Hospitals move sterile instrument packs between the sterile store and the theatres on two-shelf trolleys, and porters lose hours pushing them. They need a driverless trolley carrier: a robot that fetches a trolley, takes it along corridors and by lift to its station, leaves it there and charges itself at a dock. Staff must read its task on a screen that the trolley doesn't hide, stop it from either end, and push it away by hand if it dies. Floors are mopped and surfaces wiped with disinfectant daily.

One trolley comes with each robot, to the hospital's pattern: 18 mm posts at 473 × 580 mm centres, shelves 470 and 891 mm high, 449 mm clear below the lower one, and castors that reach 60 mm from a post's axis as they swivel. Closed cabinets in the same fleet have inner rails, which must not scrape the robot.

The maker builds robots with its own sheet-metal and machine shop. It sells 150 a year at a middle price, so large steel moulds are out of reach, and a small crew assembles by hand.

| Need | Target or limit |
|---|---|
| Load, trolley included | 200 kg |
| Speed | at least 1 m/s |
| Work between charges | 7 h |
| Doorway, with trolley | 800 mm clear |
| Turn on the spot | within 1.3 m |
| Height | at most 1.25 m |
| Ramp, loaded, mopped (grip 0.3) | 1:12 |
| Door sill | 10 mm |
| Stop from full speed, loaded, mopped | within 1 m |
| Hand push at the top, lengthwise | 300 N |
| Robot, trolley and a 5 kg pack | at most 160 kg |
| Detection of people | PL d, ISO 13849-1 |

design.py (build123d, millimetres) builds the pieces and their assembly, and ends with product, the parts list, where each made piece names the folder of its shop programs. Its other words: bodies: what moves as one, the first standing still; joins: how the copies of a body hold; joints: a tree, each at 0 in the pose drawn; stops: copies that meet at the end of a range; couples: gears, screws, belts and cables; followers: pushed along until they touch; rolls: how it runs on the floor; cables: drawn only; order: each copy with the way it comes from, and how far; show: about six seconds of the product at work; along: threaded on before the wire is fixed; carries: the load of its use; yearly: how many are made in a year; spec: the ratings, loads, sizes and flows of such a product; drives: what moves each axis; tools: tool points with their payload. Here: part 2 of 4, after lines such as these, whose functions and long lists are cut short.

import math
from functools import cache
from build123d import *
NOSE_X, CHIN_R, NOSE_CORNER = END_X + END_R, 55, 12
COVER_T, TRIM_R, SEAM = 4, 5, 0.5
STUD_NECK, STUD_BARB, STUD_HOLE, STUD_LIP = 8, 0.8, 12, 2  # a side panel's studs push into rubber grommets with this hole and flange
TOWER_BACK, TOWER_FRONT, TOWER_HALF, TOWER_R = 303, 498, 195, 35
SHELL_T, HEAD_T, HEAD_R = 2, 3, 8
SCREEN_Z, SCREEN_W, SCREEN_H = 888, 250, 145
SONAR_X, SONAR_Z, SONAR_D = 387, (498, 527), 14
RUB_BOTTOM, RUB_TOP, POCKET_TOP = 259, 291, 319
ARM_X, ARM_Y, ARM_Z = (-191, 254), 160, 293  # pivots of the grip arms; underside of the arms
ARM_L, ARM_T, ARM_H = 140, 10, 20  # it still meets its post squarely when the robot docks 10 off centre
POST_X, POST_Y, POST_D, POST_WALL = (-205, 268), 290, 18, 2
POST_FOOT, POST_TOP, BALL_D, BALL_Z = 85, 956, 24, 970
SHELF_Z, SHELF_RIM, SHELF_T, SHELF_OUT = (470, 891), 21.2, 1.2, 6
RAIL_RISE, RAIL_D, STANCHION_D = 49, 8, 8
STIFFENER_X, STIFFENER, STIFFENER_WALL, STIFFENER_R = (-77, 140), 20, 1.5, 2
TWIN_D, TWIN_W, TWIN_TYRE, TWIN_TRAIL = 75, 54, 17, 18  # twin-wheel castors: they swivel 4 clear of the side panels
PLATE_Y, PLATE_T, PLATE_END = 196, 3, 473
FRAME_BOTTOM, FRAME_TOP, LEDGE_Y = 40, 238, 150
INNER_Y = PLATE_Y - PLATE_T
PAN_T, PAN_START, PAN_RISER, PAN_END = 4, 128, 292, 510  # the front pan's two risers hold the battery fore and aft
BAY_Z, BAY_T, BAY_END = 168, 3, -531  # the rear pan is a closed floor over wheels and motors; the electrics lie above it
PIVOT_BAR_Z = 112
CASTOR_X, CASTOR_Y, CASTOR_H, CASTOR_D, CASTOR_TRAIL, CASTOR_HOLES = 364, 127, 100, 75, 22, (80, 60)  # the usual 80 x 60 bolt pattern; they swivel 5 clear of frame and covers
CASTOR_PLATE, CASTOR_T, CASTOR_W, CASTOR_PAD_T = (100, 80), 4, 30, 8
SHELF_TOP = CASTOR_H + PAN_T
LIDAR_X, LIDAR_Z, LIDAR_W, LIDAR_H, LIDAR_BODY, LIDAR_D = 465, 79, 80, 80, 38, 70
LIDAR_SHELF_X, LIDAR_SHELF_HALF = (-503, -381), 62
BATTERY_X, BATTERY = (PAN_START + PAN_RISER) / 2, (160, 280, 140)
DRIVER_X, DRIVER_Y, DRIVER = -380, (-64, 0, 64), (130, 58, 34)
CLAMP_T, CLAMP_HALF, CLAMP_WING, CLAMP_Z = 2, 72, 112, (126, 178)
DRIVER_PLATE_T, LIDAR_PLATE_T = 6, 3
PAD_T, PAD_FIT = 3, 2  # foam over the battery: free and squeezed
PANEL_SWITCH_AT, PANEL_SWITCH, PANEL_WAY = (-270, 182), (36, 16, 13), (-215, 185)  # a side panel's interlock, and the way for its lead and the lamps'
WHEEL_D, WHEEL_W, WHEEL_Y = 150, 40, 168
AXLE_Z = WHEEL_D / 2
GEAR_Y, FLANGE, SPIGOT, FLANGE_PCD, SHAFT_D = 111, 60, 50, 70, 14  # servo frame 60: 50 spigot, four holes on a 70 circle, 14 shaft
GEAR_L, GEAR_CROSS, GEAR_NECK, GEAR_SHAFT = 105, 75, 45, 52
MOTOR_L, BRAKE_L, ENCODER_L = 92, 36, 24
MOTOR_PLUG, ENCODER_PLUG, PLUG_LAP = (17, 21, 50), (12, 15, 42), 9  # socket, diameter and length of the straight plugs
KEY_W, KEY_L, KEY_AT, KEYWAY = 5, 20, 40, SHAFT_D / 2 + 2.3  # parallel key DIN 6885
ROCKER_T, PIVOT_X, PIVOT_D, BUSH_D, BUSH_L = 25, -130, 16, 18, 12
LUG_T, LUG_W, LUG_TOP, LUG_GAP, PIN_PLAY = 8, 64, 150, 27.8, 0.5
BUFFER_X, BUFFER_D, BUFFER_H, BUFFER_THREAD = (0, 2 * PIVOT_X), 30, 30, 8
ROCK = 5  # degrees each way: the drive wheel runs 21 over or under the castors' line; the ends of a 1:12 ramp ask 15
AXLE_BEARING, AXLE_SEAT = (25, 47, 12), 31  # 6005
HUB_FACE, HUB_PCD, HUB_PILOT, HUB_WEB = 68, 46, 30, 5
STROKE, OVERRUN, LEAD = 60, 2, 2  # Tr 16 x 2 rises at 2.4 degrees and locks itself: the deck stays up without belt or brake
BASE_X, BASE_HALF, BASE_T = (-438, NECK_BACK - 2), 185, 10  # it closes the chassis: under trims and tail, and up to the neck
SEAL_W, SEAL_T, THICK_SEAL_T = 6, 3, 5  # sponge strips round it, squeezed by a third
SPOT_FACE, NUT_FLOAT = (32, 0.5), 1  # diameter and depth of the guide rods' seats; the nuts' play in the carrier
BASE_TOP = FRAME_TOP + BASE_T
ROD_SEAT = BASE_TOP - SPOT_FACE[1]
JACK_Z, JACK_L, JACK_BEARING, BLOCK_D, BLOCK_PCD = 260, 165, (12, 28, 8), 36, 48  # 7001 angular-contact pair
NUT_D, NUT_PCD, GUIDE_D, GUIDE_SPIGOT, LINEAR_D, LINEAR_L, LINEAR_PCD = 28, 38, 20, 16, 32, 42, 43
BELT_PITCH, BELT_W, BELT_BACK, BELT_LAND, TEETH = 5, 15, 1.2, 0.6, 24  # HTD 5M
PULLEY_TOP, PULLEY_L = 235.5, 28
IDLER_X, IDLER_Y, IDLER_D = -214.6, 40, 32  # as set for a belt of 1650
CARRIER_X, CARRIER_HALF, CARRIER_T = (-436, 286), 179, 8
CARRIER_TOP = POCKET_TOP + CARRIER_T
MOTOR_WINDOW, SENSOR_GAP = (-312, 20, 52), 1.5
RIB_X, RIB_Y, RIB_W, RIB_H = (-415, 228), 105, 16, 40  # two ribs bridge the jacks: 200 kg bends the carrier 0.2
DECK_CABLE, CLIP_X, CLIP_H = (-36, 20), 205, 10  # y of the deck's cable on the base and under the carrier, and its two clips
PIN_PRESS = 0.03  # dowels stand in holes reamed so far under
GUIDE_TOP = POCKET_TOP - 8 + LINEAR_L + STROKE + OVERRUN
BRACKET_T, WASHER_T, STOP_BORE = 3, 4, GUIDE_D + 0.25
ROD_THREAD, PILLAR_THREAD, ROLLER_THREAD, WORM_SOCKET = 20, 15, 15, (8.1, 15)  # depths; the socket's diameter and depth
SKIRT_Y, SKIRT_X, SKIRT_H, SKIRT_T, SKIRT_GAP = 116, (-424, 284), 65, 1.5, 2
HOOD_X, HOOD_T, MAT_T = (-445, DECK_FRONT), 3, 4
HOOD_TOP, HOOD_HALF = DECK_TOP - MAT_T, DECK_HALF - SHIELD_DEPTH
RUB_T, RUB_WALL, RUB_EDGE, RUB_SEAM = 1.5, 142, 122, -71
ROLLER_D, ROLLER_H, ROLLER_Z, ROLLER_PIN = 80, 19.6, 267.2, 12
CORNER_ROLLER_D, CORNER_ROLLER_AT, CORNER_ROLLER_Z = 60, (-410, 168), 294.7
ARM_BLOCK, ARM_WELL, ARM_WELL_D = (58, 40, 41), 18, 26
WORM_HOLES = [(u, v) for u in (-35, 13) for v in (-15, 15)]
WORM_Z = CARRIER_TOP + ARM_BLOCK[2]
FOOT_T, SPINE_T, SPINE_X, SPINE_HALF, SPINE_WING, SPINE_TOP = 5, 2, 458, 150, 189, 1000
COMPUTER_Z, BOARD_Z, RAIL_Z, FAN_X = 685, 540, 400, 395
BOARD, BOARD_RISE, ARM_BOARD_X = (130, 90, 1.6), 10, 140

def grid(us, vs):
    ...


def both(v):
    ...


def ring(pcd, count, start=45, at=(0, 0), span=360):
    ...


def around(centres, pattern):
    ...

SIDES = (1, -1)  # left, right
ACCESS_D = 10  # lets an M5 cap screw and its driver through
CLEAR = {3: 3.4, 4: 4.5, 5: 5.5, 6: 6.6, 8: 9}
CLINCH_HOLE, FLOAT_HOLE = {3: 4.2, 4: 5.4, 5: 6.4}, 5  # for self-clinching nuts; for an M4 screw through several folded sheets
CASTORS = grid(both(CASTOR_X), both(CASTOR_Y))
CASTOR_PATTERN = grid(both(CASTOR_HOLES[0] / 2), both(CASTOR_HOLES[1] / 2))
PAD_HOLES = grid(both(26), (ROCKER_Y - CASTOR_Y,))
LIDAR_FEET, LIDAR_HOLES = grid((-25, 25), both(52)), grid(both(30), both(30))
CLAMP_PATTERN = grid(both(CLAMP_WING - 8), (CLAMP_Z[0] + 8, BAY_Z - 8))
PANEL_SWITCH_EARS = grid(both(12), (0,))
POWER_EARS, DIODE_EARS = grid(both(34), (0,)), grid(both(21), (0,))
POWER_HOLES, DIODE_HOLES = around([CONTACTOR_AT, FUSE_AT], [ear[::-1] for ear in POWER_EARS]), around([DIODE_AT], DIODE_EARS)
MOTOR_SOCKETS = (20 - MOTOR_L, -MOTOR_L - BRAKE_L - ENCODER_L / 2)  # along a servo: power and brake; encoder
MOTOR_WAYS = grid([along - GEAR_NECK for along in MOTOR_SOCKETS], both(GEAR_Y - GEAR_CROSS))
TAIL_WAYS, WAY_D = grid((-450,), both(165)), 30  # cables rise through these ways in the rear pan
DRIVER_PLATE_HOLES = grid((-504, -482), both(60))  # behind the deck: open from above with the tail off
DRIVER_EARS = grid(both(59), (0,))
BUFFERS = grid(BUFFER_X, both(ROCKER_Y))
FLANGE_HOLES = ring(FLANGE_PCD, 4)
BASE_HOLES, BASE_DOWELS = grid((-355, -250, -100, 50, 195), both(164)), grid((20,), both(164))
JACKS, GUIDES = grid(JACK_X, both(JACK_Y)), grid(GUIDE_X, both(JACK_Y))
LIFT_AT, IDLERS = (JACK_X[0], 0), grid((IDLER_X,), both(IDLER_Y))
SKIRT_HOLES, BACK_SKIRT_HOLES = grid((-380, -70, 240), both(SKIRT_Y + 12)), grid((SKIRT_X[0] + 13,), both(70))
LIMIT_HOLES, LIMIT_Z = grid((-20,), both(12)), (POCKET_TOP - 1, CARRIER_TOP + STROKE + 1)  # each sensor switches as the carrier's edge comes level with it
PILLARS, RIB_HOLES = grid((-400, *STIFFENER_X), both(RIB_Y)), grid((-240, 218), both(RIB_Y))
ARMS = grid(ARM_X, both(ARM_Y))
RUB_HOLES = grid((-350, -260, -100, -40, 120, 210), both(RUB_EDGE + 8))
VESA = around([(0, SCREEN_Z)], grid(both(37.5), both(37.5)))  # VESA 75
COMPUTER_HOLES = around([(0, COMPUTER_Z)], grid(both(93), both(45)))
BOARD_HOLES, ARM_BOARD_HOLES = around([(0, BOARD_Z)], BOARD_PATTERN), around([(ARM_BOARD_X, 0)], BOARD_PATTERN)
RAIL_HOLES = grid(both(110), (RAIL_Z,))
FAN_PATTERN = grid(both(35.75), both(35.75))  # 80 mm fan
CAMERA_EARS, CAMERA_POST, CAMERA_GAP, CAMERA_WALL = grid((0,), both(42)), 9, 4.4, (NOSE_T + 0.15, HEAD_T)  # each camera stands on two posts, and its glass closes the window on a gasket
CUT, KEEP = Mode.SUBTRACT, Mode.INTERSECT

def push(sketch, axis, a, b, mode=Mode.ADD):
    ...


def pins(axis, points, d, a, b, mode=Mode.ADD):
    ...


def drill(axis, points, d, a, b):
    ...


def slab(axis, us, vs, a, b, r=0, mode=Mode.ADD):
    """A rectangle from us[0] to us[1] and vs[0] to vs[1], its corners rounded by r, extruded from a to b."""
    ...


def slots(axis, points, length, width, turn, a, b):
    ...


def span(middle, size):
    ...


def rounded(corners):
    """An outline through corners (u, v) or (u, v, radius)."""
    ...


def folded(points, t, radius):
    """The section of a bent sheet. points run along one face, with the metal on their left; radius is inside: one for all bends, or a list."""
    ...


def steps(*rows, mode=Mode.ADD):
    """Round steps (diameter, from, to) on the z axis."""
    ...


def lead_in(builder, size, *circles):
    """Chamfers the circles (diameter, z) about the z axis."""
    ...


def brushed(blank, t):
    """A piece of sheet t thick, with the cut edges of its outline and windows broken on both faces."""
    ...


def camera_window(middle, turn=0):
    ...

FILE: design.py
def lidar_seat(end):
    """The fork at the end of a shelf in which a lidar hangs on its four levelling screws."""
    slab("z", (end * (LIDAR_X - LIDAR_W / 2 - 2), end * NOSE_X), both(LIDAR_W / 2 + 2), CASTOR_H - 1, SHELF_TOP + 1, 4, CUT)
    drill("z", around([(end * LIDAR_X, 0)], LIDAR_FEET), 4, CASTOR_H - 1, SHELF_TOP + 1)


@cache
def make_front_pan():
    """The battery's trough, which steps up into the shelf for two castors and a lidar."""
    start, riser = PAN_START - PAN_T, PAN_RISER + PAN_T
    with BuildPart() as floor:
        push(folded([(start, BAY_Z), (start, FRAME_BOTTOM), (riser, FRAME_BOTTOM), (riser, CASTOR_H), (PAN_END, CASTOR_H)], PAN_T, PAN_T), "y", *both(INNER_Y))
        drill("z", around(CASTORS[:2], CASTOR_PATTERN), CLEAR[8], CASTOR_H, SHELF_TOP)
        drill("z", POWER_HOLES, 4, CASTOR_H, SHELF_TOP)
        lidar_seat(1)
    return floor.part


@cache
def make_rear_pan():
    with BuildPart() as floor:
        push(rounded([(BAY_END, -INNER_Y, 12), (PAN_START, -INNER_Y), (PAN_START, INNER_Y), (BAY_END, INNER_Y, 12)]), "z", 0, BAY_T)
        drill("z", TAIL_WAYS + MOTOR_WAYS, WAY_D, 0, BAY_T)
        drill("z", BUFFERS, CLEAR[8], 0, BAY_T)
        drill("z", DRIVER_PLATE_HOLES + DIODE_HOLES, 4, 0, BAY_T)
    return floor.part


@cache
def make_lidar_shelf():
    """Hangs from the rear pan, between the rear castors."""
    back, front = LIDAR_SHELF_X
    with BuildPart() as shelf:
        push(folded([(back, CASTOR_H), (front, CASTOR_H), (front, BAY_Z)], PAN_T, PAN_T), "y", *both(LIDAR_SHELF_HALF))
        lidar_seat(-1)
    return shelf.part


@cache
def make_pivot_bar():
    """Two stand on edge across the frame, with the pivot lugs between them."""
    with BuildPart() as bar:
        slab("z", both(INNER_Y), (PIVOT_BAR_Z, BAY_Z), 0, PAN_T)
    return bar.part


@cache
def make_pivot_lug():
    half = [(18, -20, 14), (LUG_W / 2, PIVOT_BAR_Z - AXLE_Z - 6), (LUG_W / 2, LUG_TOP - AXLE_Z)]
    with BuildPart() as lug:
        push(rounded(half + [(-c[0], *c[1:]) for c in half[::-1]]), "z", 0, LUG_T)
        steps((PIVOT_D, 0, LUG_T), mode=CUT)
    return lug.part


CLAMP_Y = BATTERY[1] / 2 + SEAM
CLAMP_LIP_Z = FRAME_BOTTOM + PAN_T + BATTERY[2] + PAD_FIT


@cache
def make_battery_clamp():
    """Reaches through a side plate to an end of the battery, on y = 0, and is screwed on from outside; its lip presses a foam pad on top."""
    out = PLATE_Y - CLAMP_Y
    with BuildPart() as clamp:
        push(folded([(-CLAMP_WING, out), (-CLAMP_HALF, out), (-CLAMP_HALF, 0), (CLAMP_HALF, 0), (CLAMP_HALF, out), (CLAMP_WING, out)], CLAMP_T, CLAMP_T), "z", *CLAMP_Z)
        push(folded([(-22, CLAMP_LIP_Z), (0, CLAMP_LIP_Z), (0, CLAMP_Z[1])], CLAMP_T, CLAMP_T), "x", *both(CLAMP_HALF - 20))
        drill("y", CLAMP_PATTERN, FLOAT_HOLE, out - 1, out + CLAMP_T + 1)
    return clamp.part


@cache
def make_driver_plate():
    """Spreads the three servo drivers' heat into the frame, and draws out backward with them."""
    with BuildPart() as plate:
        slab("z", (DRIVER_PLATE_HOLES[0][0] - 10, DRIVER_X + DRIVER[0] / 2 + 5), both(94), 0, DRIVER_PLATE_T, 6)
        drill("z", DRIVER_PLATE_HOLES, CLEAR[4], 0, DRIVER_PLATE_T)
        drill("z", around(grid((DRIVER_X,), DRIVER_Y), DRIVER_EARS), 4, 0, DRIVER_PLATE_T)
    return plate.part


@cache
def make_lidar_plate():
    with BuildPart() as plate:
        slab("z", both(LIDAR_W / 2), both(LIDAR_SHELF_HALF), -LIDAR_PLATE_T, 0, 6)
        drill("z", LIDAR_FEET, CLEAR[4], -LIDAR_PLATE_T, 0)
        drill("z", LIDAR_HOLES, CLEAR[3], -LIDAR_PLATE_T, 0)
    return plate.part


# ================================================================ drive units
def stop_face(x):
    """A point of the rocker's back that comes level with a rubber stop's face at the end of the swing."""
    turn = math.radians(ROCK)
    return (x, (BAY_Z - BUFFER_H - AXLE_Z - abs(x - PIVOT_X) * math.sin(turn)) / math.cos(turn))


STOP_FACES = [span(x, BUFFER_D + 14) for x in BUFFER_X]
ROCKER_TAIL = stop_face(STOP_FACES[1][0])[1]


@cache
def make_rocker():
    """The axle is at the origin; x runs forward and y up. Its tail lies on the rear castor's pad."""
    boss, waist, tail, seat = 38, 24, -CASTOR_X - 38, CASTOR_H + CASTOR_PAD_T - AXLE_Z
    front, rear = STOP_FACES
    below = [(tail, seat, 3), (CASTOR_PLATE[0] / 2 + 4 - CASTOR_X, seat, 12), (PIVOT_X - 30, -waist, 30), (-boss - 14, -waist, 12), (-boss, -boss, 10), (boss, -boss, 10)]
    above = [(*stop_face(boss), 6), (*stop_face(front[0]), 6), (-60, waist, 12), (PIVOT_X - 55, waist, 12), (*stop_face(rear[1]), 6), (*stop_face(rear[0]), 12), (tail, ROCKER_TAIL, 3)]
    with BuildPart() as rocker:
        push(rounded(below + above), "z", 0, ROCKER_T)
        steps((SPIGOT, 0, ROCKER_T), mode=CUT)
        drill("z", [(PIVOT_X, 0)], BUSH_D, 0, ROCKER_T)
        drill("z", FLANGE_HOLES, CLEAR[5], 0, ROCKER_T)
        drill("y", [(x - CASTOR_X, ROCKER_T / 2) for x, _ in PAD_HOLES], CLEAR[8], seat - 1, seat + 30)
        chamfer([e for e in rocker.edges().filter_by(GeomType.CIRCLE) if round(2 * e.radius, 2) in (SPIGOT, BUSH_D) and e.is_closed], 0.5)
    return rocker.part


@cache
def make_castor_pad():
    """Tapped M8 for the castor's four bolts and the rocker's two screws."""
    with BuildPart() as pad:
        slab("z", both(CASTOR_PLATE[0] / 2), both(CASTOR_PLATE[1] / 2), 0, CASTOR_PAD_T, 6)
        drill("z", CASTOR_PATTERN + PAD_HOLES, 8, 0, CASTOR_PAD_T)
    return pad.part


@cache
def make_axle_housing():
    """Two 6005 bearings between a shoulder and a DIN 472 circlip."""
    bore, top, end = AXLE_BEARING[1], AXLE_SEAT + 2 * AXLE_BEARING[2], HUB_FACE - 9
    with BuildPart() as housing:
        steps((SPIGOT - 0.03, ROCKER_T - 5, ROCKER_T), (82, ROCKER_T, ROCKER_T + 8), (58, ROCKER_T + 8, end))
        steps((41, ROCKER_T - 5, AXLE_SEAT), (bore, AXLE_SEAT, end), (49.5, top, top + 1.85), mode=CUT)
        lead_in(housing, 0.5, (bore, end), (58, end), (SPIGOT - 0.03, ROCKER_T - 5))
        drill("z", FLANGE_HOLES, CLEAR[5], ROCKER_T, ROCKER_T + 8)
    return housing.part


@cache
def make_axle():
    """Hollow, keyed to the gearbox's shaft; the wheel bolts to its flange."""
    journal, start, top, end = AXLE_BEARING[0] + 0.01, AXLE_SEAT - 5, AXLE_SEAT + 2 * AXLE_BEARING[2], HUB_FACE + 4
    with BuildPart() as axle:
        steps((journal, start, top), (31, top, HUB_FACE - 8), (58, HUB_FACE - 8, HUB_FACE), (HUB_PILOT - 0.05, HUB_FACE, end))
        steps((30, AXLE_SEAT - 1.3, AXLE_SEAT), mode=CUT)
        steps((23.9, AXLE_SEAT - 1.3, AXLE_SEAT))  # groove for a DIN 471 circlip
        steps((SHAFT_D, start, end), mode=CUT)
        lead_in(axle, 0.5, (journal, start), (SHAFT_D, start), (HUB_PILOT - 0.05, end))
        slab("z", (0, KEYWAY), both(KEY_W / 2), start, end, mode=CUT)
        drill("z", ring(HUB_PCD, 5, 0), 6, HUB_FACE - 8, HUB_FACE)
    return axle.part


PIN_GRIP = LUG_GAP + 2 * LUG_T


@cache
def make_pivot_pin():
    d, groove = PIVOT_D - 0.04, -PIN_GRIP - PIN_PLAY
    end = groove - 4.5
    with BuildPart() as pin:
        steps((22, 0, 4), (d, groove, 0), (15.2, groove - 1.1, groove), (d, end, groove - 1.1))
        lead_in(pin, 0.8, (d, end), (22, 4))
    return pin.part


# ================================================================ lift
BASE_WINDOWS = [((-175, -50), both(100)), ((24, 58), both(100)), ((228, 272), both(90)), ((-388, -318), both(45))]


@cache
def make_lift_base():
    with BuildPart() as base:
        slab("z", BASE_X, both(BASE_HALF), 0, BASE_T, 3)
        for xs, ys in BASE_WINDOWS:
            slab("z", xs, ys, 0, BASE_T, 12, CUT)
        drill("z", JACKS, BLOCK_D, 0, BASE_T)
        drill("z", [LIFT_AT], SPIGOT, 0, BASE_T)
        drill("z", GUIDES, GUIDE_SPIGOT, 0, BASE_T)
        drill("z", GUIDES, SPOT_FACE[0], BASE_T - SPOT_FACE[1], BASE_T)
        drill("z", BASE_DOWELS, 6 - PIN_PRESS, 0, BASE_T)
        drill("z", BASE_HOLES + around([LIFT_AT], FLANGE_HOLES), CLEAR[5], 0, BASE_T)
        drill("z", around(JACKS, ring(BLOCK_PCD, 4)), 5, 0, BASE_T)
        drill("z", SKIRT_HOLES + BACK_SKIRT_HOLES + LIMIT_HOLES, 4, 0, BASE_T)
        slots("z", IDLERS, 26, 10, 0, 0, BASE_T)  # the idlers slide here to tighten the belt
    return base.part


@cache
def make_bearing_block():
    """The flange's underside is z = 0."""
    bore, top = JACK_BEARING[1], JACK_Z - BASE_TOP
    seat, end = top - 2 * JACK_BEARING[2], top + 4
    with BuildPart() as block:
        steps((BLOCK_D - 0.03, seat - 3, 0), (60, 0, 8), (BLOCK_D, 8, end))
        steps((23, seat - 3, seat), (bore, seat, end), (29.4, top, top + 1.5), mode=CUT)
        lead_in(block, 0.5, (bore, end), (BLOCK_D - 0.03, seat - 3), (BLOCK_D, end))
        drill("z", ring(BLOCK_PCD, 4), CLEAR[5], 0, 8)
    return block.part


@cache
def make_guide_rod():
    top, spigot = GUIDE_TOP - ROD_SEAT, GUIDE_SPIGOT - 0.02
    with BuildPart() as rod:
        steps((spigot, 1 - BASE_T, 0), (GUIDE_D, 0, top))
        steps((8, 1 - BASE_T, 1 - BASE_T + ROD_THREAD), (8, top - ROD_THREAD, top), mode=CUT)  # tapped M8
        lead_in(rod, 0.8, (spigot, 1 - BASE_T), (GUIDE_D, top))
    return rod.part


@cache
def make_stop_sleeve():
    """The lower hard stop, bonded round a guide rod with retaining compound."""
    with BuildPart() as sleeve:
        steps((28, 0, POCKET_TOP - 8 - OVERRUN - ROD_SEAT))
        steps((STOP_BORE, 0, POCKET_TOP), mode=CUT)
    return sleeve.part


@cache
def make_stop_washer():
    """Holds a guide rod from below, and is the upper hard stop on its top."""
    with BuildPart() as washer:
        steps((28, 0, WASHER_T))
        steps((8.5, 0, WASHER_T), mode=CUT)
    return washer.part


def worm_holes():
    return [(x + v, math.copysign(ARM_Y + u, y)) for x, y in ARMS for u, v in WORM_HOLES]


CORNER_ROLLERS = grid(CORNER_ROLLER_AT[:1], both(CORNER_ROLLER_AT[1]))


@cache
def make_carrier():
    """The deck's plate: it rides on the four nuts, each tightened where its screw puts it, and carries the arms."""
    with BuildPart() as plate:
        slab("z", CARRIER_X, both(CARRIER_HALF), 0, CARRIER_T, 8)
        for xs, ys in ((MOTOR_WINDOW[:2], both(MOTOR_WINDOW[2])), ((218, 270), both(42))):
            slab("z", xs, ys, 0, CARRIER_T, 12, CUT)
        drill("z", JACKS, NUT_D + NUT_FLOAT, 0, CARRIER_T)
        drill("z", GUIDES, LINEAR_D, 0, CARRIER_T)
        drill("z", ARMS, 24.5, 0, CARRIER_T)
        drill("z", around(JACKS, ring(NUT_PCD, 4)) + around(GUIDES, ring(LINEAR_PCD, 4)) + RIB_HOLES, 5, 0, CARRIER_T)
        drill("z", RUB_HOLES, 4, 0, CARRIER_T)
        drill("z", ARM_BOARD_HOLES, 3, 0, CARRIER_T)
        drill("z", BASE_HOLES, ACCESS_D, 0, CARRIER_T)
        drill("z", worm_holes(), CLEAR[4], 0, CARRIER_T)
        drill("z", PILLARS, CLEAR[5], 0, CARRIER_T)
        drill("z", CORNER_ROLLERS, CLEAR[6], 0, CARRIER_T)
    return plate.part


@cache
def make_deck_rib():
    """Flat bar on edge; the pillars' screws pass through it."""
    with BuildPart() as rib:
        slab("z", RIB_X, both(RIB_W / 2), 0, RIB_H)
        drill("z", [(x, 0) for x, y in PILLARS + RIB_HOLES if y > 0], CLEAR[5], 0, RIB_H)
    return rib.part


@cache
def make_pillar():
    length = HOOD_TOP - HOOD_T - CARRIER_TOP - RIB_H
    with BuildPart() as pillar:
        steps((RIB_W, 0, length))
        steps((5, 0, PILLAR_THREAD), (5, length - PILLAR_THREAD, length), mode=CUT)  # tapped M5
        lead_in(pillar, 0.5, (RIB_W, 0), (RIB_W, length))
    return pillar.part


def angle_piece(xs, high, t, foot, holes):
    """An upright on y = 0 with a foot toward +y."""
    with BuildPart() as piece:
        push(folded([(0, high), (0, 0), (foot, 0)], t, t), "x", *xs)
        drill("z", holes, CLEAR[4], -1, t + 1)
    return piece.part


@cache
def make_side_skirt():
    """Stands on the lift base, outside the deck's skirt."""
    middle = sum(SKIRT_X) / 2
    return angle_piece(both(SKIRT_X[1] - middle), SKIRT_H, SKIRT_T, 20, [(x - middle, y - SKIRT_Y) for x, y in SKIRT_HOLES if y > 0])


DECK_SKIRT_Y = SKIRT_Y - SKIRT_GAP - SKIRT_T


@cache
def make_deck_skirt():
    """Hangs from the carrier, on z = 0, and slides inside a side skirt: the pair stays closed over the whole stroke."""
    middle = sum(SKIRT_X) / 2
    with BuildPart() as skirt:
        push(folded([(RUB_WALL - 4 - DECK_SKIRT_Y, 0), (0, 0), (0, -SKIRT_H - SEAM)], SKIRT_T, SKIRT_T), "x", *both(SKIRT_X[1] - middle - 4))
        drill("z", [(x - middle, y - DECK_SKIRT_Y) for x, y in RUB_HOLES if y > 0], CLEAR[4], -SKIRT_T - 1, 1)
        drill("z", [(s * (x - middle), y - DECK_SKIRT_Y) for x, y in worm_holes() if 0 < y < ARM_Y for s in SIDES], CLEAR[8], -SKIRT_T - 1, 1)
    return skirt.part


@cache
def make_back_skirt():
    return angle_piece(both(SKIRT_Y - 1), SKIRT_H, SKIRT_T, 21, [(y, x - SKIRT_X[0]) for x, y in BACK_SKIRT_HOLES])


SENSOR_HEAD = 2.5
LIMIT_X = MOTOR_WINDOW[1] - SENSOR_GAP - SENSOR_HEAD


@cache
def make_limit_bracket():
    with BuildPart() as bracket:
        add(angle_piece(both(20), LIMIT_Z[1] + 18 - BASE_TOP, BRACKET_T, LIMIT_X - LIMIT_HOLES[0][0] + 9, [(y, LIMIT_X - x) for x, y in LIMIT_HOLES]))
        slots("y", [(0, z - BASE_TOP) for z in LIMIT_Z], 17, 12.5, 90, -1, BRACKET_T + 1)  # the sensors are set in these
    return bracket.part


# ================================================================ grip arms
ARM_SHAFT_HEAD = WORM_Z - ARM_WELL + 1  # the shaft's head stands on the upper bush here
ARM_PIN_Z, ARM_SET_Z = ARM_Z + ARM_H / 2, WORM_Z - 9


@cache
def make_grip_arm():
    with BuildPart() as arm:
        with BuildSketch() as outline:
            Circle(14)
            with Locations((ARM_L / 2, 0)):
                RectangleRounded(ARM_L, ARM_T, 3)
            fillet(outline.vertices().filter_by(lambda v: 5 < v.X < 20), 8.5)
            Circle(PIVOT_D / 2, mode=CUT)
        extrude(amount=ARM_H)
        drill("y", [(0, ARM_H / 2)], 4 - PIN_PRESS, *both(15))  # cross pin
    return arm.part


@cache
def make_arm_shaft():
    """Its head, which stands on z = 0, takes the worm motor's D shaft under a set screw"""
    z = lambda level: level - ARM_SHAFT_HEAD
    d, pin, shoulder, clip, top = PIVOT_D - 0.04, ROLLER_PIN - 0.1, z(ROLLER_Z + ROLLER_H + 0.2), z(ROLLER_Z - 0.2), z(WORM_Z - 2)
    with BuildPart() as shaft:
        steps((22, 0, top), (d, shoulder, 0), (pin, clip, shoulder), (11.5, clip - 1.1, clip), (pin, clip - 3.5, clip - 1.1))
        steps((WORM_SOCKET[0], top - WORM_SOCKET[1], top), mode=CUT)
        lead_in(shaft, 0.5, (22, top), (d, shoulder), (pin, clip - 3.5))
        drill("y", [(0, z(ARM_PIN_Z))], 4, *both(12))
        drill("x", [(0, z(ARM_SET_Z))], 5, 0, 12)
    return shaft.part


@cache
def make_arm_block():
    """Holds an arm's two bushes and its motor; x points outward"""
    length, width, high = ARM_BLOCK
    with BuildPart() as block:
        slab("z", (18 - length, 18), both(width / 2), 0, high, 3)
        steps((ARM_WELL_D, high - ARM_WELL, high), (BUSH_D, 0, high), mode=CUT)
        lead_in(block, 0.5, (BUSH_D, 0))
        drill("z", WORM_HOLES, CLEAR[4], 0, high)
        drill("x", [(0, ARM_SET_Z - CARRIER_TOP)], 7, 5, 20)  # the key reaches the set screw here
    return block.part


@cache
def make_arm_roller():
    """Like the corner rollers, it fends the deck off a cabinet's inner rails; an open trolley doesn't touch it."""
    with BuildPart() as roller:
        steps((ROLLER_D, 0, ROLLER_H))
        steps((ROLLER_PIN, 0, ROLLER_H), mode=CUT)
        lead_in(roller, 2, (ROLLER_D, 0), (ROLLER_D, ROLLER_H))
        lead_in(roller, 0.5, (ROLLER_PIN, ROLLER_H))
    return roller.part


@cache
def make_corner_roller():
    top = POCKET_TOP - 0.3 - CORNER_ROLLER_Z
    with BuildPart() as roller:
        steps((CORNER_ROLLER_D, 0, 17), (24, 17, top))
        steps((ROLLER_PIN, 0, top), mode=CUT)
        lead_in(roller, 2, (CORNER_ROLLER_D, 0), (CORNER_ROLLER_D, 17))
    return roller.part


@cache
def make_roller_pin():
    top = POCKET_TOP - CORNER_ROLLER_Z + 0.2
    with BuildPart() as pin:
        steps((20, -2.5, 0), (ROLLER_PIN - 0.1, 0, top))
        steps((6, top - ROLLER_THREAD, top), mode=CUT)  # tapped M6
        lead_in(pin, 0.5, (ROLLER_PIN - 0.1, top))
    return pin.part


# ================================================================ trolley
SHELF_X, SHELF_HALF = sum(POST_X) / 2, ((POST_X[1] - POST_X[0]) / 2, POST_Y)
POST_BORE = POST_D - 2 * POST_WALL


@cache
def make_post():
    with BuildPart() as post:
        steps((POST_D, 0, POST_TOP - POST_FOOT))
        steps((POST_BORE, 0, POST_TOP - POST_FOOT), mode=CUT)
    return post.part


@cache
def make_post_ball():
    with BuildPart() as ball:
        with Locations((0, 0, BALL_Z - POST_TOP)):
            Sphere(BALL_D / 2)
        steps((POST_BORE - 0.2, -12, 0), (POST_D, 0, BALL_Z - POST_TOP))
        lead_in(ball, 0.8, (POST_BORE - 0.2, -12))
    return ball.part


@cache
def make_post_foot():
    """Takes a castor's M10 stem"""
    with BuildPart() as foot:
        steps((POST_BORE - 0.2, 0, 22))
        steps((10, 0, 22), mode=CUT)
        lead_in(foot, 0.8, (POST_BORE - 0.2, 22), (POST_BORE - 0.2, 0))  # the lower one takes the weld, which is dressed flush
    return foot.part


@cache
def shelf_blank():
    """Its top is z = 0; the corners are notched round the posts."""
    (a, b), r = SHELF_HALF, POST_D / 2
    with BuildPart() as shelf:
        for axis, half, other in (("y", a + SHELF_OUT, b - r), ("x", b + SHELF_OUT, a - r)):
            push(folded([(half, -SHELF_RIM), (half, 0), (-half, 0), (-half, -SHELF_RIM)], SHELF_T, SHELF_T), axis, *both(other))
        slab("z", both(a), both(b), -SHELF_T, 0)
        drill("z", grid(both(a), both(b)), POST_D, -SHELF_T, 0)
    return shelf.part


@cache
def make_shelf():
    return brushed(shelf_blank(), SHELF_T)


BEARER_Y = POST_Y + SHELF_OUT - 2 * SHELF_T - STIFFENER / 2
RAIL_L = {"side": 2 * SHELF_HALF[0] - POST_D, "end": 2 * POST_Y - POST_D}
STANCHION_L = RAIL_RISE - RAIL_D / 2


def square_tube(length):
    with BuildPart() as tube:
        slab("z", both(STIFFENER / 2), both(STIFFENER / 2), *both(length / 2), STIFFENER_R)
        slab("z", both(STIFFENER / 2 - STIFFENER_WALL), both(STIFFENER / 2 - STIFFENER_WALL), *both(length / 2), STIFFENER_R - STIFFENER_WALL, CUT)
    return tube.part


@cache
def make_stiffener():
    return square_tube(2 * BEARER_Y - STIFFENER)


@cache
def make_bearer():
    """Lies behind a shelf's rim, and takes the stiffeners' load to the posts"""
    return square_tube(RAIL_L["side"])


def round_bar(d, length):
    with BuildPart() as bar:
        Cylinder(d / 2, length)
    return bar.part


@cache
def make_side_rail():
    return round_bar(RAIL_D, RAIL_L["side"])


@cache
def make_end_rail():
    return round_bar(RAIL_D, RAIL_L["end"])


@cache
def make_stanchion():
    return round_bar(STANCHION_D, STANCHION_L)


# ================================================================ standard parts
HEADS = {  # head diameter, head height and key, by thread
    "ISO4762": {3: (5.5, 3, 2.5), 4: (7, 4, 3), 5: (8.5, 5, 4), 6: (10, 6, 5), 8: (13, 8, 6)},
    "ISO7380": {3: (5.7, 1.65, 2), 4: (7.6, 2.2, 2.5), 5: (9.5, 2.75, 3), 6: (10.5, 3.3, 4), 8: (14, 4.4, 5)},
}
CAP, BUTTON = HEADS
PENNY = {3: (3.2, 9, 0.8), 6: (6.4, 18, 1.6)}  # washers ISO 7093: hole, diameter and thickness
WASHER_M8 = (8.4, 16, 1.6)  # ISO 7089
CLINCH_BODY = {3: (6.3, 1.5), 4: (7.9, 2), 5: (8.7, 2)}
PITCH = {3: 0.5, 4: 0.7, 5: 0.8, 6: 1, 8: 1.25, 10: 1.5, 12: 1, 17: 1, 22: 1.5}


def hexagon(flats, a, b, mode=Mode.ADD):
    with BuildSketch() as outline:
        RegularPolygon(flats / 2, 6, major_radius=False)
    push(outline.sketch, "z", a, b, mode)


@cache
def make_screw(standard, d, length):
    across, high, key = HEADS[standard][d]
    with BuildPart() as screw:
        steps((d, -length, 0), (across, 0, high))
        if standard == BUTTON:
            fillet(screw.edges().filter_by(GeomType.CIRCLE).sort_by(Axis.Z)[-1], 0.85 * high)
        hexagon(key, 0.45 * high, high, CUT)
    return screw.part


@cache
def make_set_screw(d, length):
    with BuildPart() as screw:
        steps((d, -length, 0))
        hexagon(d / 2, -2, 0, CUT)
    return screw.part


@cache
def make_nut(d, flats, high, collar=0):
    with BuildPart() as nut:
        hexagon(flats, 0, high)
        if collar:
            steps((flats - 1, high, high + collar))
        steps((d, 0, high + collar), mode=CUT)
    return nut.part


@cache
def make_sleeve(bore, d, a, b):
    """Washers, inserts, spacers, bearing rings and dowels."""
    with BuildPart() as sleeve:
        steps((d, a, b))
        if bore:
            steps((bore, a, b), mode=CUT)
    return sleeve.part

@cache
def make_circlip(bore, d, t):
    with BuildPart() as clip:
        steps((d, 0, t))
        steps((bore, 0, t), mode=CUT)
        slab("z", (0, d), both(bore / 12), 0, t, mode=CUT)
    return clip.part


@cache
def make_grommet(hole, panel, wall):
    """The panel's upper face is z = 0."""
    with BuildPart() as grommet:
        steps((hole + 2 * wall, 0, 2), (hole, -panel, 0), (hole + 2, -panel - 2, -panel))
        lead_in(grommet, 1.2, (hole + 2, -panel - 2))
        steps((hole - 2 * wall, -panel - 2, 2), mode=CUT)
    return grommet.part


RING_TERMINAL_HOLE = 6.4  # hole in the ring
RING_TERMINAL_B = 12  # ring's outer diameter
RING_TERMINAL_T = 1  # ring thickness
RING_TERMINAL_F = 13  # from the stud's axis to the sleeve
RING_TERMINAL_H = 13.5  # sleeve length
RING_TERMINAL_BARREL = 5.6  # barrel's outer diameter; its bore is BARREL - 2 T
RING_TERMINAL_BARRELL = 6.2  # barrel length
RING_TERMINAL_SLEEVE = 6.7  # sleeve diameter before crimping


def make_ring_terminal_terminal():
    with BuildPart() as terminal:
        with BuildSketch():
            Circle(RING_TERMINAL_B / 2)
            with Locations((RING_TERMINAL_F / 2 - 0.1, 0)):
                Rectangle(RING_TERMINAL_F - 0.2, 0.85 * RING_TERMINAL_BARREL)  # the neck, which runs into the barrel
            Circle(RING_TERMINAL_HOLE / 2, mode=Mode.SUBTRACT)
        extrude(amount=RING_TERMINAL_T)
        with BuildSketch(Plane.YZ.offset(RING_TERMINAL_F - 0.8)):
            with Locations((0, RING_TERMINAL_BARREL / 2)):
                Circle(RING_TERMINAL_BARREL / 2)
                Circle(RING_TERMINAL_BARREL / 2 - RING_TERMINAL_T, mode=Mode.SUBTRACT)
        extrude(amount=RING_TERMINAL_BARRELL)
    return terminal.part


def make_ring_terminal_sleeve():
    with BuildPart() as sleeve:
        with BuildSketch(Plane.YZ.offset(RING_TERMINAL_F)):
            with Locations((0, RING_TERMINAL_BARREL / 2)):
                Circle(RING_TERMINAL_SLEEVE / 2)
                Circle(RING_TERMINAL_BARREL / 2 + 0.03, mode=Mode.SUBTRACT)
        extrude(amount=RING_TERMINAL_H)
        fillet(sleeve.edges().filter_by(GeomType.CIRCLE).group_by(Axis.X)[-1].sort_by(SortBy.RADIUS)[-1], 0.2)
    return sleeve.part


@cache
def make_seal(length, t):
    with BuildPart() as seal:
        slab("z", both(length / 2), both(SEAL_W / 2), 0, t)
    return seal.part


@cache
def make_panel_grommet(blind=False):
    with BuildPart() as grommet:
        steps((STUD_HOLE + 4, 0, STUD_LIP), (STUD_HOLE, -PLATE_T, 0), (STUD_HOLE + 1.6, -PLATE_T - STUD_LIP, -PLATE_T))
        lead_in(grommet, 1.2, (STUD_HOLE + 1.6, -PLATE_T - STUD_LIP))
        steps((STUD_NECK, -PLATE_T - STUD_LIP, 0 if blind else STUD_LIP), mode=CUT)
    return grommet.part


@cache
def make_washer(hole, across, t):
    return make_sleeve(hole, across, 0, t)


@cache
def make_clinch_nut(d):
    across, high = CLINCH_BODY[d]
    with BuildPart() as nut:
        steps((CLINCH_HOLE[d], -0.9, 0), (across, 0, high))
        steps((d, -0.9, high), mode=CUT)
    return nut.part


@cache
def make_battery_pad():
    with BuildPart() as pad:
        slab("z", both(50), (-21, -5), CLAMP_LIP_Z - PAD_T, CLAMP_LIP_Z)
    return pad.part


@cache
def make_harness_saddle():
    with BuildPart() as saddle:
        slab("x", both(13.2), (1.8, 60.2), *both(3), 3)
        slab("x", both(12), (3, 59), *both(3), 1.8, CUT)
        slab("z", both(10), both(10), 0, 3)
    return saddle.part


@cache
def make_cable_clip():
    with BuildPart() as clip:
        slab("z", both(8), both(8), 0, 2)
        slab("x", both(4), (2, CLIP_H + 4), *both(4))
        drill("x", [(0, CLIP_H)], 5, *both(4))
    return clip.part


@cache
def make_bush():
    with BuildPart() as bush:
        steps((24, 0, 1), (BUSH_D + 0.04, 1 - BUSH_L, 0))  # as sold, for a press in an H7 bore
        steps((PIVOT_D + 0.03, -BUSH_L, 1), mode=CUT)
    return bush.part


def key_outline():
    with BuildSketch() as outline:
        SlotOverall(KEY_L, KEY_W, rotation=90)
    return outline.sketch


@cache
def make_key():
    with BuildPart() as key:
        push(key_outline(), "x", SHAFT_D / 2 - 3, SHAFT_D / 2 + 2)
    return key.part


@cache
def make_standoff():
    with BuildPart() as standoff:
        hexagon(5.5, 0, BOARD_RISE)
        steps((3, -5, 0))
        steps((3, BOARD_RISE - 7, BOARD_RISE), mode=CUT)
    return standoff.part


@cache
def make_buffer():
    with BuildPart() as buffer:
        steps((BUFFER_D, -BUFFER_H, 0))
        steps((8, -BUFFER_THREAD, 0), mode=CUT)
    return buffer.part


# ================================================================ bought drives
MOTOR_PLACE = Location((GEAR_NECK, 0, -GEAR_CROSS), (0, -90, 0))  # on its gearbox
GEAR_INPUT_HOLES = around([(0, -GEAR_CROSS)], FLANGE_HOLES)


@cache
def make_gearbox():
    """A right-angle planetary gearbox: output along z, motor along x."""
    with BuildPart() as case:
        slab("z", both(FLANGE / 2), both(FLANGE / 2), -16, 0, 3)
        steps((FLANGE - 1, -45, -16), (SPIGOT - 0.03, 0, 3))
        slab("x", both(FLANGE / 2), (-GEAR_L, -45), -FLANGE / 2, GEAR_NECK, 3)
        steps((SHAFT_D + 0.1, 9 - GEAR_L, 3), (36.2, -36.1, -23.9), (28, 2, 3), mode=CUT)  # the lip seal lies in the recess
        drill("x", [(0, -GEAR_CROSS)], 22.1, 5, GEAR_NECK)
        drill("x", [(0, -GEAR_CROSS)], SPIGOT, GEAR_NECK - 3, GEAR_NECK)
        drill("z", FLANGE_HOLES, 5, -14, 0)
        drill("x", GEAR_INPUT_HOLES, 5, GEAR_NECK - 11, GEAR_NECK)
    return case.part


@cache
def make_gear_output(key_at):
    with BuildPart() as shaft:
        steps((SHAFT_D, 10 - GEAR_L, GEAR_SHAFT), (36, -36, -24))  # shaft and planet carrier
        lead_in(shaft, 0.5, (SHAFT_D, GEAR_SHAFT))
        push(key_outline().moved(Pos(0, key_at)), "x", SHAFT_D / 2 - 3, SHAFT_D, CUT)
    return shaft.part


@cache
def make_gear_input():
    with BuildPart() as sleeve:
        pins("x", [(0, -GEAR_CROSS)], 22, SHAFT_D / 2 + 0.5, GEAR_NECK - 3.5)
        drill("x", [(0, -GEAR_CROSS)], SHAFT_D, 14, GEAR_NECK)
        slab("x", both(KEY_W / 2), (-GEAR_CROSS, KEYWAY - GEAR_CROSS), 14, GEAR_NECK, mode=CUT)
    return sleeve.part


@cache
def make_servo_stator():
    with BuildPart() as stator:
        slab("z", both(FLANGE / 2), both(FLANGE / 2), -MOTOR_L, 0, 3)
        for u, v in grid(both(FLANGE / 2), both(FLANGE / 2)):
            slab("z", span(u, 22), span(v, 22), -MOTOR_L, -8, 5, CUT)
        steps((SPIGOT - 0.03, 0, 2.8))
        pins("x", [(0, MOTOR_SOCKETS[0])], MOTOR_PLUG[0], FLANGE / 2, FLANGE / 2 + 12)
        steps((SHAFT_D + 0.1, -MOTOR_L, 3), (33, 14 - MOTOR_L, -16), mode=CUT)
        drill("z", FLANGE_HOLES, CLEAR[5], -8, 0)
    return stator.part


@cache
def make_servo_rotor():
    with BuildPart() as rotor:
        steps((SHAFT_D, -MOTOR_L - BRAKE_L - 12, 30), (32, 15 - MOTOR_L, -17))
        add(Pos(0, 0, 17) * make_key())  # it comes with its key
    return rotor.part


@cache
def make_servo_brake():
    with BuildPart() as brake:
        steps((58, -MOTOR_L - BRAKE_L, -MOTOR_L))
        steps((SHAFT_D + 0.1, -MOTOR_L - BRAKE_L, -MOTOR_L), mode=CUT)
    return brake.part


@cache
def make_servo_encoder():
    top = -MOTOR_L - BRAKE_L
    with BuildPart() as encoder:
        steps((54, top - ENCODER_L, top))
        lead_in(encoder, 3, (54, top - ENCODER_L))
        pins("x", [(0, MOTOR_SOCKETS[1])], ENCODER_PLUG[0], 20, FLANGE / 2 + 12)
        steps((SHAFT_D + 0.1, top - 13, top), mode=CUT)
    return encoder.part


@cache
def make_servo_plug(socket, d, length):
    """Its coupling ring screws onto a socket whose end is z = 0."""
    with BuildPart() as body:
        steps((d, -PLUG_LAP, length / 2), (d - 4, length / 2, length - PLUG_LAP))
        steps((socket, -PLUG_LAP, 0), mode=CUT)
    return body.part


WHEEL_SPAN = span(WHEEL_Y - GEAR_Y, WHEEL_W)


@cache
def make_wheel_hub():
    with BuildPart() as hub:
        steps((WHEEL_D - 24, *WHEEL_SPAN))
        steps((WHEEL_D - 34, WHEEL_SPAN[0], HUB_FACE), (WHEEL_D - 34, HUB_FACE + HUB_WEB, WHEEL_SPAN[1]), (HUB_PILOT, *WHEEL_SPAN), mode=CUT)
        drill("z", ring(HUB_PCD, 5, 0), CLEAR[6], *WHEEL_SPAN)
    return hub.part


@cache
def make_tyre(d, bore, a, b):
    with BuildPart() as tyre:
        steps((d, a, b))
        fillet(tyre.edges().filter_by(GeomType.CIRCLE), 4)
        steps((bore, a, b), mode=CUT)
    return tyre.part


CASTOR_AXLE = (-CASTOR_TRAIL, CASTOR_D / 2 - CASTOR_H)


@cache
def make_castor_plate():
    with BuildPart() as plate:
        slab("z", both(CASTOR_PLATE[0] / 2), both(CASTOR_PLATE[1] / 2), -CASTOR_T, 0, 6)
        steps((52, -8.9, -CASTOR_T), (12, -17.2, -8.9), (18, -20, -17.2))  # upper race and king pin
        drill("z", CASTOR_PATTERN, 8.4, -CASTOR_T, 0)
    return plate.part


@cache
def make_castor_fork():
    (x, z), half = CASTOR_AXLE, CASTOR_W / 2 + 6
    with BuildPart() as fork:
        push(folded([(half, -CASTOR_H), (half, -13.5), (-half, -13.5), (-half, -CASTOR_H)], 3.5, 3), "x", -50, 30)
        push(rounded([(25, -13), (25, -22), (x + 4, z - 13, 8), (x - 13, z - 6, 8), (-25, -22), (-25, -13)]), "y", *both(half + 1), KEEP)
        steps((56, -13.5, -9))
        steps((12.1, -18, -9), mode=CUT)
        pins("y", [CASTOR_AXLE], 10, *both(half))
    return fork.part


@cache
def make_castor_wheel():
    with BuildPart() as wheel:
        pins("y", [CASTOR_AXLE], CASTOR_D, *both(CASTOR_W / 2))
        fillet(wheel.edges().filter_by(GeomType.CIRCLE), 4)
        pins("y", [CASTOR_AXLE], 18, *both(CASTOR_W / 2 + 2.3))
        drill("y", [CASTOR_AXLE], 10.1, *both(CASTOR_W))
    return wheel.part


TWIN_AXLE = (-TWIN_TRAIL, TWIN_D / 2 - POST_FOOT)
TWIN_GAP = TWIN_W / 2 - TWIN_TYRE


@cache
def make_twin_stem():
    with BuildPart() as stem:
        steps((10, -26, 15), (POST_D, -1.5, 0), (13, -29, -26))
    return stem.part


@cache
def make_twin_hood():
    with BuildPart() as hood:
        push(rounded([(15, -8), (13, -48, 20), (-12, -78, 20), (-50, -62, 20), (-46, -22, 20), (-12, -8)]), "y", *both(TWIN_GAP - 0.5))
        steps((32, -9.5, -1.6))
        lead_in(hood, 1.5, (32, -1.6))
        steps((10.1, -26, 0), (13.2, -29.1, -25.9), mode=CUT)
        drill("y", [TWIN_AXLE], 8.1, *both(TWIN_GAP))
    return hood.part


@cache
def make_twin_wheels():
    with BuildPart() as wheels:
        for s in SIDES:
            pins("y", [TWIN_AXLE], TWIN_D - 16, s * TWIN_GAP, s * (TWIN_W / 2 + 2))
        chamfer([e for e in wheels.edges().filter_by(GeomType.CIRCLE) if abs(e.center().Y) > TWIN_W / 2], 2)
        pins("y", [TWIN_AXLE], 8, *both(TWIN_GAP))
    return wheels.part


JACK_END = PULLEY_TOP - PULLEY_L - JACK_Z


@cache
def make_lead_screw():
    """Its shoulder stands on the bearings at z = 0; below are the lock nut's thread and the pulley's seat with a flat; its top takes a 6 mm key."""
    seat = PULLEY_TOP - JACK_Z
    with BuildPart() as screw:
        steps((16, 0, JACK_L), (JACK_BEARING[0], seat, 0), (10, JACK_END, seat))
        lead_in(screw, 0.5, (16, JACK_L), (10, JACK_END), (JACK_BEARING[0], seat))
        slab("z", (4, 6), both(6), JACK_END, seat, mode=CUT)
        hexagon(6, JACK_L - 8, JACK_L, CUT)
    return screw.part


@cache
def make_lead_nut():
    with BuildPart() as nut:
        steps((48, -10, 0))
        slab("z", both(25), both(20), -10, 0, mode=KEEP)
        steps((NUT_D - 0.02, 0, 40))
        lead_in(nut, 0.8, (NUT_D - 0.02, 40))
        steps((16.3, -10, 40), (22, -10, -9), (22, 39, 40), mode=CUT)  # wipers at both ends
        drill("z", ring(NUT_PCD, 4) + ring(NUT_PCD, 2, 0), 5 + NUT_FLOAT, -10, 0)
    return nut.part


@cache
def make_lock_nut():
    with BuildPart() as nut:
        steps((17, -1, 0), (21, -8, -1))
        steps((12, -8, 0), mode=CUT)
        drill("z", ring(21, 4), 3, -8, 0)
    return nut.part


@cache
def make_linear_bush():
    with BuildPart() as bush:
        steps((54, -8, 0), (LINEAR_D - 0.02, 0, LINEAR_L - 8))
        lead_in(bush, 0.5, (LINEAR_D - 0.02, LINEAR_L - 8))
        steps((GUIDE_D + 0.06, -8, LINEAR_L), mode=CUT)
        drill("z", ring(LINEAR_PCD, 4), CLEAR[5], -8, 0)
    return bush.part


PULLEY_R = TEETH * BELT_PITCH / (2 * math.pi)


@cache
def make_pulley(bore):
    """HTD 5M, flanged; the end of its hub is z = 0."""
    with BuildPart() as pulley:
        with BuildSketch(Plane.XY.offset(1.5 - PULLEY_L)):
            Circle(PULLEY_R - BELT_LAND)
            with PolarLocations(PULLEY_R, TEETH):
                SlotOverall(5.6, 3.1, mode=CUT)
        extrude(amount=BELT_W + 2)
        steps((30, -8, 0), (42, -9.5, -8), (42, -PULLEY_L, 1.5 - PULLEY_L))
        steps((bore, -PULLEY_L, 0), mode=CUT)
        if bore == SHAFT_D:
            slab("z", (0, KEYWAY), both(KEY_W / 2), -PULLEY_L, 0, mode=CUT)
        drill("x", [(0, -4)], 5, 0, 16)
    return pulley.part


def belt_course():
    """The wheels in the order that the belt meets them, anticlockwise; an idler, on its back, has a negative radius. Gives each arc and run along the pitch line."""
    idler = -IDLER_D / 2 - BELT_BACK
    wheels = [(JACKS[3], PULLEY_R), (JACKS[2], PULLEY_R), (JACKS[0], PULLEY_R), (IDLERS[0], idler), (LIFT_AT, PULLEY_R), (IDLERS[1], idler), (JACKS[1], PULLEY_R)]
    runs = []
    for (a, ra), (b, rb) in zip(wheels, wheels[1:] + wheels[:1]):
        lean = math.asin((ra - rb) / math.dist(a, b))
        runs.append((math.atan2(b[1] - a[1], b[0] - a[0]) + lean, math.dist(a, b) * math.cos(lean)))
    return [(at, r, before, abs(r) * (math.copysign(1, r) * (after - before) % math.tau), run) for (at, r), (before, _), (after, run) in zip(wheels, runs[-1:] + runs, runs)]


BELT_COURSE = belt_course()
BELT_LENGTH = sum(arc + run for *_, arc, run in BELT_COURSE)
BELT_TEETH = round(BELT_LENGTH / BELT_PITCH)


def on_belt(s, out):
    """The point s along the belt and out from its pitch line."""
    for (x, y), r, heading, arc, run in BELT_COURSE:
        if s <= arc + run + 1e-6:
            turn, ahead = heading + min(s, arc) / r, max(s - arc, 0)
            return (x + (r + out) * math.sin(turn) + ahead * math.cos(turn), y - (r + out) * math.cos(turn) + ahead * math.sin(turn))
        s -= arc + run


def mesh_angle(at):
    """How far a pulley is turned, so that its grooves meet the belt's teeth."""
    teeth = [on_belt((k + 0.5) * BELT_LENGTH / BELT_TEETH, 0) for k in range(BELT_TEETH)]
    x, y = next(p for p in teeth if abs(math.dist(p, at) - PULLEY_R) < 1e-6)
    return math.degrees(math.atan2(y - at[1], x - at[0])) % (360 / TEETH)


@cache
def make_belt():
    tooth = [(-1.5, -BELT_LAND + 0.05), (-0.8, -BELT_LAND - 1.8), (0.8, -BELT_LAND - 1.8), (1.5, -BELT_LAND + 0.05)]
    inside = [(*on_belt((k + 0.5) * BELT_LENGTH / BELT_TEETH + u, h), 0) for k in range(BELT_TEETH) for u, h in tooth]
    with BuildPart() as belt:
        with BuildLine() as back:
            s = 0
            for *_, arc, run in BELT_COURSE:
                ThreePointArc(*[on_belt(s + arc * f, BELT_BACK) for f in (0, 0.5, 1)])
                Line(on_belt(s + arc, BELT_BACK), on_belt(s + arc + run, BELT_BACK))
                s += arc + run
        extrude(Face(back.wire(), [Wire.make_polygon(inside)]), amount=BELT_W, dir=(0, 0, 1))
    return belt.part


@cache
def make_idler_stud():
    with BuildPart() as stud:
        steps((20, -10, 0), (12, -31, -10), (17, -33, -31))
        steps((8.4, -33, 0), mode=CUT)
    return stud.part


@cache
def make_worm_gearbox():
    """A 58 x 40 worm gear motor with its encoder; the shaft points to +z."""
    with BuildPart() as case:
        slab("z", (-40, 18), both(20), -33, 0, 3)
        steps((13, 0, 1))
        pins("x", [(0, -16.5)], 31.5, -92, -40)
        pins("x", [(0, -16.5)], 28, -104, -92)
        steps((8.1, -33, 1), mode=CUT)
        drill("z", WORM_HOLES, 4, -7, 0)
    return case.part


@cache
def make_worm_shaft():
    with BuildPart() as shaft:
        steps((8, -33, 15))
        slab("z", (3, 5), both(5), 3, 15, mode=CUT)
    return shaft.part


SOCKET_H, BATTERY_SOCKET, DRIVER_SOCKET = 8, (69, 126), (59, 17, 21)
CONTACTOR_STUDS, CONTACTOR_H = grid((0,), both(13)), 60  # in, out
FUSE_STUDS, FUSE_H = grid(both(15), both(16)), 42  # plus in and out, minus in and out
COMPUTER_SOCKETS, COMPUTER_SOCKET = range(-60, 61, 24), (69, 20)
MODULES = {"Safety relay": (65, (68, 99, 100)), "Converter": (0, (40, 110, 102)), "Network unit": (-65, (32, 96, 86)), "Reserve battery": (-105, (36, 96, 74))}  # y; width, height and depth


@cache
def make_battery():
    with BuildPart() as battery:
        slab("y", both(BATTERY[0] / 2), (0, BATTERY[2]), *both(BATTERY[1] / 2))
        fillet(battery.edges(), 3)
        for y in both(BATTERY_SOCKET[0]):  # sockets: power; CAN and wake input
            slab("x", span(y, 32), span(BATTERY_SOCKET[1], 16), BATTERY[0] / 2, BATTERY[0] / 2 + SOCKET_H, 3)
    return battery.part


@cache
def make_servo_driver():
    length, width, high = DRIVER
    with BuildPart() as driver:
        slab("z", both(length / 2), both(width / 2), 0, 3)
        slab("z", both(length / 2 - 12), both(width / 2), 3, high, 2)
        for y in both(DRIVER_SOCKET[1]):  # sockets: supplies and signals behind; motor, encoder and limits in front
            slab("x", span(y, 22), span(DRIVER_SOCKET[2], 22), *both(DRIVER_SOCKET[0]))
        drill("z", DRIVER_EARS, CLEAR[4], 0, 3)
    return driver.part


@cache
def make_contactor():
    with BuildPart() as contactor:
        slab("z", both(41), both(12), 0, 4, 8)
        steps((52, 0, 50))
        pins("z", CONTACTOR_STUDS, 16, 50, CONTACTOR_H)  # insulating boots over the studs
        drill("z", POWER_EARS, CLEAR[4], 0, 4)
    return contactor.part


@cache
def make_fuse_block():
    with BuildPart() as block:
        slab("z", both(41), both(28), 0, 4, 4)
        slab("z", both(27), both(28), 4, 34, 3)
        pins("z", FUSE_STUDS, 16, 34, FUSE_H)  # insulating boots over the studs
        drill("z", POWER_EARS, CLEAR[4], 0, 4)
    return block.part


@cache
def make_charge_diode():
    with BuildPart() as diode:
        slab("z", both(27), both(14), 0, 4, 4)
        slab("z", both(14), both(14), 4, 28, 2)
        drill("z", DIODE_EARS, CLEAR[4], 0, 4)
    return diode.part


@cache
def make_lidar():
    with BuildPart() as lidar:
        slab("z", both(LIDAR_W / 2), both(LIDAR_W / 2), 0, LIDAR_BODY, 6)
        steps((LIDAR_D, LIDAR_BODY, LIDAR_H))
        lead_in(lidar, 4, (LIDAR_D, LIDAR_H))
        drill("z", LIDAR_HOLES, 3, 0, 7)
    return lidar.part


@cache
def make_panel_switch():
    length, width, high = PANEL_SWITCH
    with BuildPart() as switch:
        slab("z", both(length / 2), both(width / 2), 0, high, 2)
        drill("z", PANEL_SWITCH_EARS, CLEAR[3], 0, high)
    return switch.part


@cache
def make_panel_magnet():
    with BuildPart() as magnet:
        slab("z", both(PANEL_SWITCH[0] / 2), both(PANEL_SWITCH[1] / 2), 0, 9, 2)
    return magnet.part


@cache
def make_camera_gasket(t):
    with BuildPart() as gasket:
        slab("z", both(14), both(35), -CAMERA_GAP, t - CAMERA_GAP, 5)
        push(camera_window((0, 0), 90), "z", -CAMERA_GAP, t, CUT)
    return gasket.part


@cache
def make_depth_camera():
    with BuildPart() as camera:
        slab("z", both(14), both(35), -21, -CAMERA_GAP, 5)
        slab("z", both(5), both(47), -CAMERA_POST - 2, -CAMERA_POST, 4)
        drill("z", CAMERA_EARS, CLEAR[3], -20, -CAMERA_POST)
    return camera.part


@cache
def make_display():
    with BuildPart() as display:
        slab("x", both(SCREEN_W / 2 + 9), span(SCREEN_Z, SCREEN_H + 18), SPINE_X + 6, TOWER_FRONT - HEAD_T - 0.3, 4)
        slab("x", both(SCREEN_W / 2 - 0.5), span(SCREEN_Z, SCREEN_H - 1), SPINE_X + 6, TOWER_FRONT - 1.5, 3)
        pins("x", VESA, 10, SPINE_X, SPINE_X + 6)
        drill("x", VESA, 4, SPINE_X, SPINE_X + 10)
    return display.part


@cache
def make_stop_button():
    with BuildPart() as button:
        steps((22, -18, 0), (29, 0, 5), (20, 5, 11), (30, 11, 23))
        lead_in(button, 2, (30, 23))
        drill("z", ring(34, 8), 8, 11, 23)  # flutes for the fingers
    return button.part


@cache
def make_release_button():
    with BuildPart() as button:
        steps((22, -18, 0), (29, 0, 6), (22, 6, 9))
        lead_in(button, 1, (29, 6))
    return button.part


@cache
def make_deck_switch():
    with BuildPart() as switch:
        add(make_release_button())
        slab("z", both(11), both(3), 9, 16, 2)
    return switch.part


@cache
def make_key_switch():
    with BuildPart() as switch:
        steps((22, -18, 0), (29, 0, 6))
        slab("z", both(1.2), both(10), 6, 22)
    return switch.part


@cache
def make_contact_block():
    """Screws onto a 22 mm operator from behind its panel."""
    with BuildPart() as block:
        steps((29, -16, 0))
        slab("z", both(14), both(14), -38, -16, 2)
        steps((22, -16, 0), mode=CUT)
    return block.part


@cache
def make_sonar():
    with BuildPart() as sonar:
        steps((SONAR_D - 0.2, -16, 0), (SONAR_D + 6, 0, 2))
        steps((SONAR_D - 1, 1, 2), mode=CUT)
        lead_in(sonar, 1, (SONAR_D + 6, 2))
    return sonar.part


@cache
def make_proximity_sensor():
    with BuildPart() as sensor:
        steps((16, 0, SENSOR_HEAD), (12, -26, 0), (9, -34, -26))
    return sensor.part


@cache
def make_speaker():
    with BuildPart() as speaker:
        steps((66, -3, 0), (32, -22, -12))
        with Locations((0, 0, -12)):
            Cone(16, 30, 9, align=(Align.CENTER, Align.CENTER, Align.MIN))
        steps((57, -2, 0), mode=CUT)
    return speaker.part


@cache
def make_fan():
    with BuildPart() as fan:
        slab("z", both(40), both(40), 0, 25, 4)
        steps((76, 0, 25), mode=CUT)
        steps((32, 2, 25))
        with Locations((0, 0, 12)):
            with PolarLocations(26, 7):
                Box(22, 18, 1.2, rotation=(35, 0, 0))
        slab("z", both(39), both(2), 22, 25)
        drill("z", FAN_PATTERN, 4, 0, 12)
    return fan.part


@cache
def make_computer():
    with BuildPart() as computer:
        slab("z", both(100), both(55), 0, 2)
        slab("z", both(85), both(65), 0, 52, 3)
        for x in range(-72, 73, 12):
            slab("z", span(x, 6), both(70), 42, 52, mode=CUT)
        for x in COMPUTER_SOCKETS:  # power, Ethernet, USB, CAN, audio and video
            slab("y", span(x, 15), span(COMPUTER_SOCKET[1], 12), *both(COMPUTER_SOCKET[0]))
        drill("z", [(y, z - COMPUTER_Z) for y, z in COMPUTER_HOLES], CLEAR[4], 0, 2)
    return computer.part


@cache
def make_din_rail():
    """Top-hat rail 35 x 7.5, EN 60715."""
    with BuildPart() as rail:
        push(folded([(-17.5, 6.5), (-13.5, 6.5), (-13.5, 0), (13.5, 0), (13.5, 6.5), (17.5, 6.5)], 1, 0), "x", *both(125))
        drill("z", [(y, 0) for y, z in RAIL_HOLES], CLEAR[4], 0, 1)
    return rail.part


@cache
def make_rail_module(name):
    """Its foot clips round the rail's flanges."""
    width, high, deep = MODULES[name][1]
    with BuildPart() as module:
        slab("z", both(width / 2), both(high / 2), 4, deep)
        slab("x", both(17.5), (6.5, 7.5), *both(width), mode=CUT)
        slab("x", both(16.5), (3, 6.5), *both(width), mode=CUT)
        for y in both(high / 2):
            slab("x", span(y, 24), span(deep, 36), *both(width), mode=CUT)  # terminal steps
    return module.part
